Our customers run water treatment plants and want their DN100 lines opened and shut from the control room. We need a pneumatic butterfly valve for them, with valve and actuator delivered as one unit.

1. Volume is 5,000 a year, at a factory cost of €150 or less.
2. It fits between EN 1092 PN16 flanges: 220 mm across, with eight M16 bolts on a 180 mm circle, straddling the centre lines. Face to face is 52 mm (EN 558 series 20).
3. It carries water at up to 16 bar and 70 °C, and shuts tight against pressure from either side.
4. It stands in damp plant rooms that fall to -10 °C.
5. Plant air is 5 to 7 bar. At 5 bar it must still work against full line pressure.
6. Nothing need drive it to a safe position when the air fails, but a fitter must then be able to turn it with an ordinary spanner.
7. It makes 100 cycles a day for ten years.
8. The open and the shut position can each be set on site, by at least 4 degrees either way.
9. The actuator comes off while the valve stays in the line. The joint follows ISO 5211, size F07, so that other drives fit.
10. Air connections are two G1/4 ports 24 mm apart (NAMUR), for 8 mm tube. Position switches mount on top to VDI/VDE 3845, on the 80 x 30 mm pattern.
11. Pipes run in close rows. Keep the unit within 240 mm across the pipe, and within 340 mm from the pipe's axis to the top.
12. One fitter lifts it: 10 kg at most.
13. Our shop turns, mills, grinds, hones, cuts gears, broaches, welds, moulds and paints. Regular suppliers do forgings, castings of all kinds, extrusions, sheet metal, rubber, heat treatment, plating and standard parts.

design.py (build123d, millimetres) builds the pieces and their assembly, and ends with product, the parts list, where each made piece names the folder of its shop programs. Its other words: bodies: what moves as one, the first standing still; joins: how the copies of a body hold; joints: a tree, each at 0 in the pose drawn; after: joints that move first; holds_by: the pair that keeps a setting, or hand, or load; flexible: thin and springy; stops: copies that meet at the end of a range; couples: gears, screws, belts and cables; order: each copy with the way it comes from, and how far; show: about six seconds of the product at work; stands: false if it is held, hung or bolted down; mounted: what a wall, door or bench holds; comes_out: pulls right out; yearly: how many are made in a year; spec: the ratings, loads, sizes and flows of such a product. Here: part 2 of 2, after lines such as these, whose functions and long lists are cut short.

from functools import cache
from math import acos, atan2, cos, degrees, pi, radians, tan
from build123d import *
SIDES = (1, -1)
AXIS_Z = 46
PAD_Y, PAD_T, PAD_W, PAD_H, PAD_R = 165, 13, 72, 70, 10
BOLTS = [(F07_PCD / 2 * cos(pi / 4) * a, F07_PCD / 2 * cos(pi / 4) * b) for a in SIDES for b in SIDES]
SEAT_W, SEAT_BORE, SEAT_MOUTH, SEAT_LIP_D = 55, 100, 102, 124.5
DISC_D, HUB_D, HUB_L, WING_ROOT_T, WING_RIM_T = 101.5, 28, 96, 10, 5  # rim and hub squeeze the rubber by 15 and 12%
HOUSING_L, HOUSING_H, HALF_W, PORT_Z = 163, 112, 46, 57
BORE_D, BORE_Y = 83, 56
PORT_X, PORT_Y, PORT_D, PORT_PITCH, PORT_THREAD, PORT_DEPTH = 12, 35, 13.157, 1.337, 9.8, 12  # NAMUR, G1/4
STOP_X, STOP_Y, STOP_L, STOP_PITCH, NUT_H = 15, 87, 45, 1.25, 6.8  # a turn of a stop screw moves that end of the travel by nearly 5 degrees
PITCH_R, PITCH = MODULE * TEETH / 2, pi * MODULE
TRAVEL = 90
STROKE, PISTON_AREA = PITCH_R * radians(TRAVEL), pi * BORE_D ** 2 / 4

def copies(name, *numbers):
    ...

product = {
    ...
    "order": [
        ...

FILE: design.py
        {"put": ["Top bushing-1"], "from": [0, 1, 0], "travel": 45},

        {"group": "actuator", "steps": [
            {"put": ["Housing-1"]},
            {"put": ["Upper bearing-1"], "from": [0, -1, 0], "travel": HOUSING_H},
            {"put": ["Inner washer-1"], "path": [[0, -20, 0], [120, 0, 0]]},  # washer and cam are held through the bore until the pinion has passed
            {"put": ["Stop cam-1"], "path": [[0, -20, 0], [120, 0, 0]]},
            {"group": "pinion", "steps": [
                {"put": ["Pinion-1"]},
                {"put": ["Lower bearing-1"], "from": [0, -1, 0], "travel": 20},
                {"put": ["Lower O-ring-1"], "from": [0, -1, 0], "travel": 10}]},
            {"put": ["@pinion"], "from": [0, -1, 0], "travel": 140},
            *[{"put": [name], "from": [0, 1, 0], "travel": 25} for name in ("Upper O-ring-1", "Outer washer-1", "Thrust washer-1", "Circlip-1")],
            *[step for n, s in enumerate(SIDES, 1) for step in (
                {"group": f"piston {n}", "steps": [
                    {"put": [f"Piston-{n}"]},
                    {"put": [f"Piston guide-{n}"], "from": [0, 0, s], "travel": 10},
                    {"put": [f"Piston band-{n}"], "from": [s, 0, 0], "travel": 20},
                    {"put": [f"Piston O-ring-{n}"], "from": [s, 0, 0], "travel": 12}]},
                {"put": [f"@piston {n}"], "from": [s, 0, 0], "travel": 120})],  # both racks engage together, and are drawn in by turning the pinion
            *[{"put": names, "from": [s, 0, 0], "travel": 25} for s, names in (
                (1, ["Cap O-ring-1"]), (1, ["Right cap-1"]), (1, copies("Cap screw", 1, 2, 3, 4)),
                (-1, ["Cap O-ring-2"]), (-1, ["Left cap-1"]), (-1, copies("Cap screw", 5, 6, 7, 8)))],
            *[step for n in (1, 2) for step in (
                {"group": f"stop {n}", "steps": [
                    {"put": [f"Stop screw-{n}"]},
                    *[{"put": [f"{name}-{n}"], "from": [0, 0, -1], "travel": STOP_L} for name in ("Lock nut", "Stop O-ring")]]},
                {"put": [f"@stop {n}"], "from": [0, 0, 1], "travel": STOP_L})],
            *[{"put": [name], "from": [0, 1, 0], "travel": 25} for name in ("Indicator-1", "Indicator screw-1")]]},  # the screw is only nipped up; its patch locks it
        {"put": ["@actuator"], "from": [0, 1, 0], "travel": 25},
        *[{"put": [f"{name}-{n}"], "path": [[0, -33, 0], [0, 0, 2 * z]]} for name in ("Washer", "Spring washer", "Mounting bolt") for n, (x, z) in enumerate(BOLTS, 1)],
        *[{"put": [f"Fitting-{n}", f"Release sleeve-{n}"], "from": [0, 0, 1], "travel": 15} for n in (1, 2)],
    ],
    "show": [{"move": {"disc": to}, "seconds": seconds} for to, seconds in ((TRAVEL, 2), (TRAVEL, 1), (0, 2), (0, 1))],
    "stands": False,
    "mounted": ["Body-1"],
    "spec": {
        "size": [208, 407, 117],
        "grams": 8300,
        "celsius": [-20, 80],
        "mates": [["Housing-1", "G1/4"], ["Body-1", "PCD 70"]],
        "loads": [{"in": "Body-1", "bar": 16}, {"in": "Housing-1", "bar": 8}, {"joint": "right stroke", "newtons": round(0.8 * PISTON_AREA)},
                  {"on": "Disc-1", "newtons": round(1.6 * pi * SEAT_BORE ** 2 / 4), "way": [0, 0, -1], "at": [0, -PAD_Y, AXIS_Z + HUB_D / 2]}],
        "work": [{"drive": "disc", "by": "fluid", "out": "disc", "travel": TRAVEL, "newtons": 62000,
                  "rated": round(0.84 * 0.55 * PISTON_AREA * 2 * PITCH_R)}],  # both pistons at 5.5 bar, less 16% for rings, guides and teeth, as torque on the pinion
        "flows": [{"of": "water", "bar": 16, "in": [25, -PAD_Y, AXIS_Z + 24], "out": [25, -PAD_Y, AXIS_Z - 24], "open": {"disc": TRAVEL}, "shut": {"disc": 0}, "bore": 30},
                  {"of": "air", "bar": 8, "in": [-PORT_X, PORT_Y, AXIS_Z + PORT_Z], "out": [-25, BORE_Y - 25, AXIS_Z], "bore": 3},
                  *[{"of": "air", "bar": 8, "in": [PORT_X, PORT_Y, AXIS_Z + PORT_Z], "out": [s * (HOUSING_L / 2 + 8), BORE_Y, AXIS_Z], "bore": 3} for s in SIDES]],
    },
}
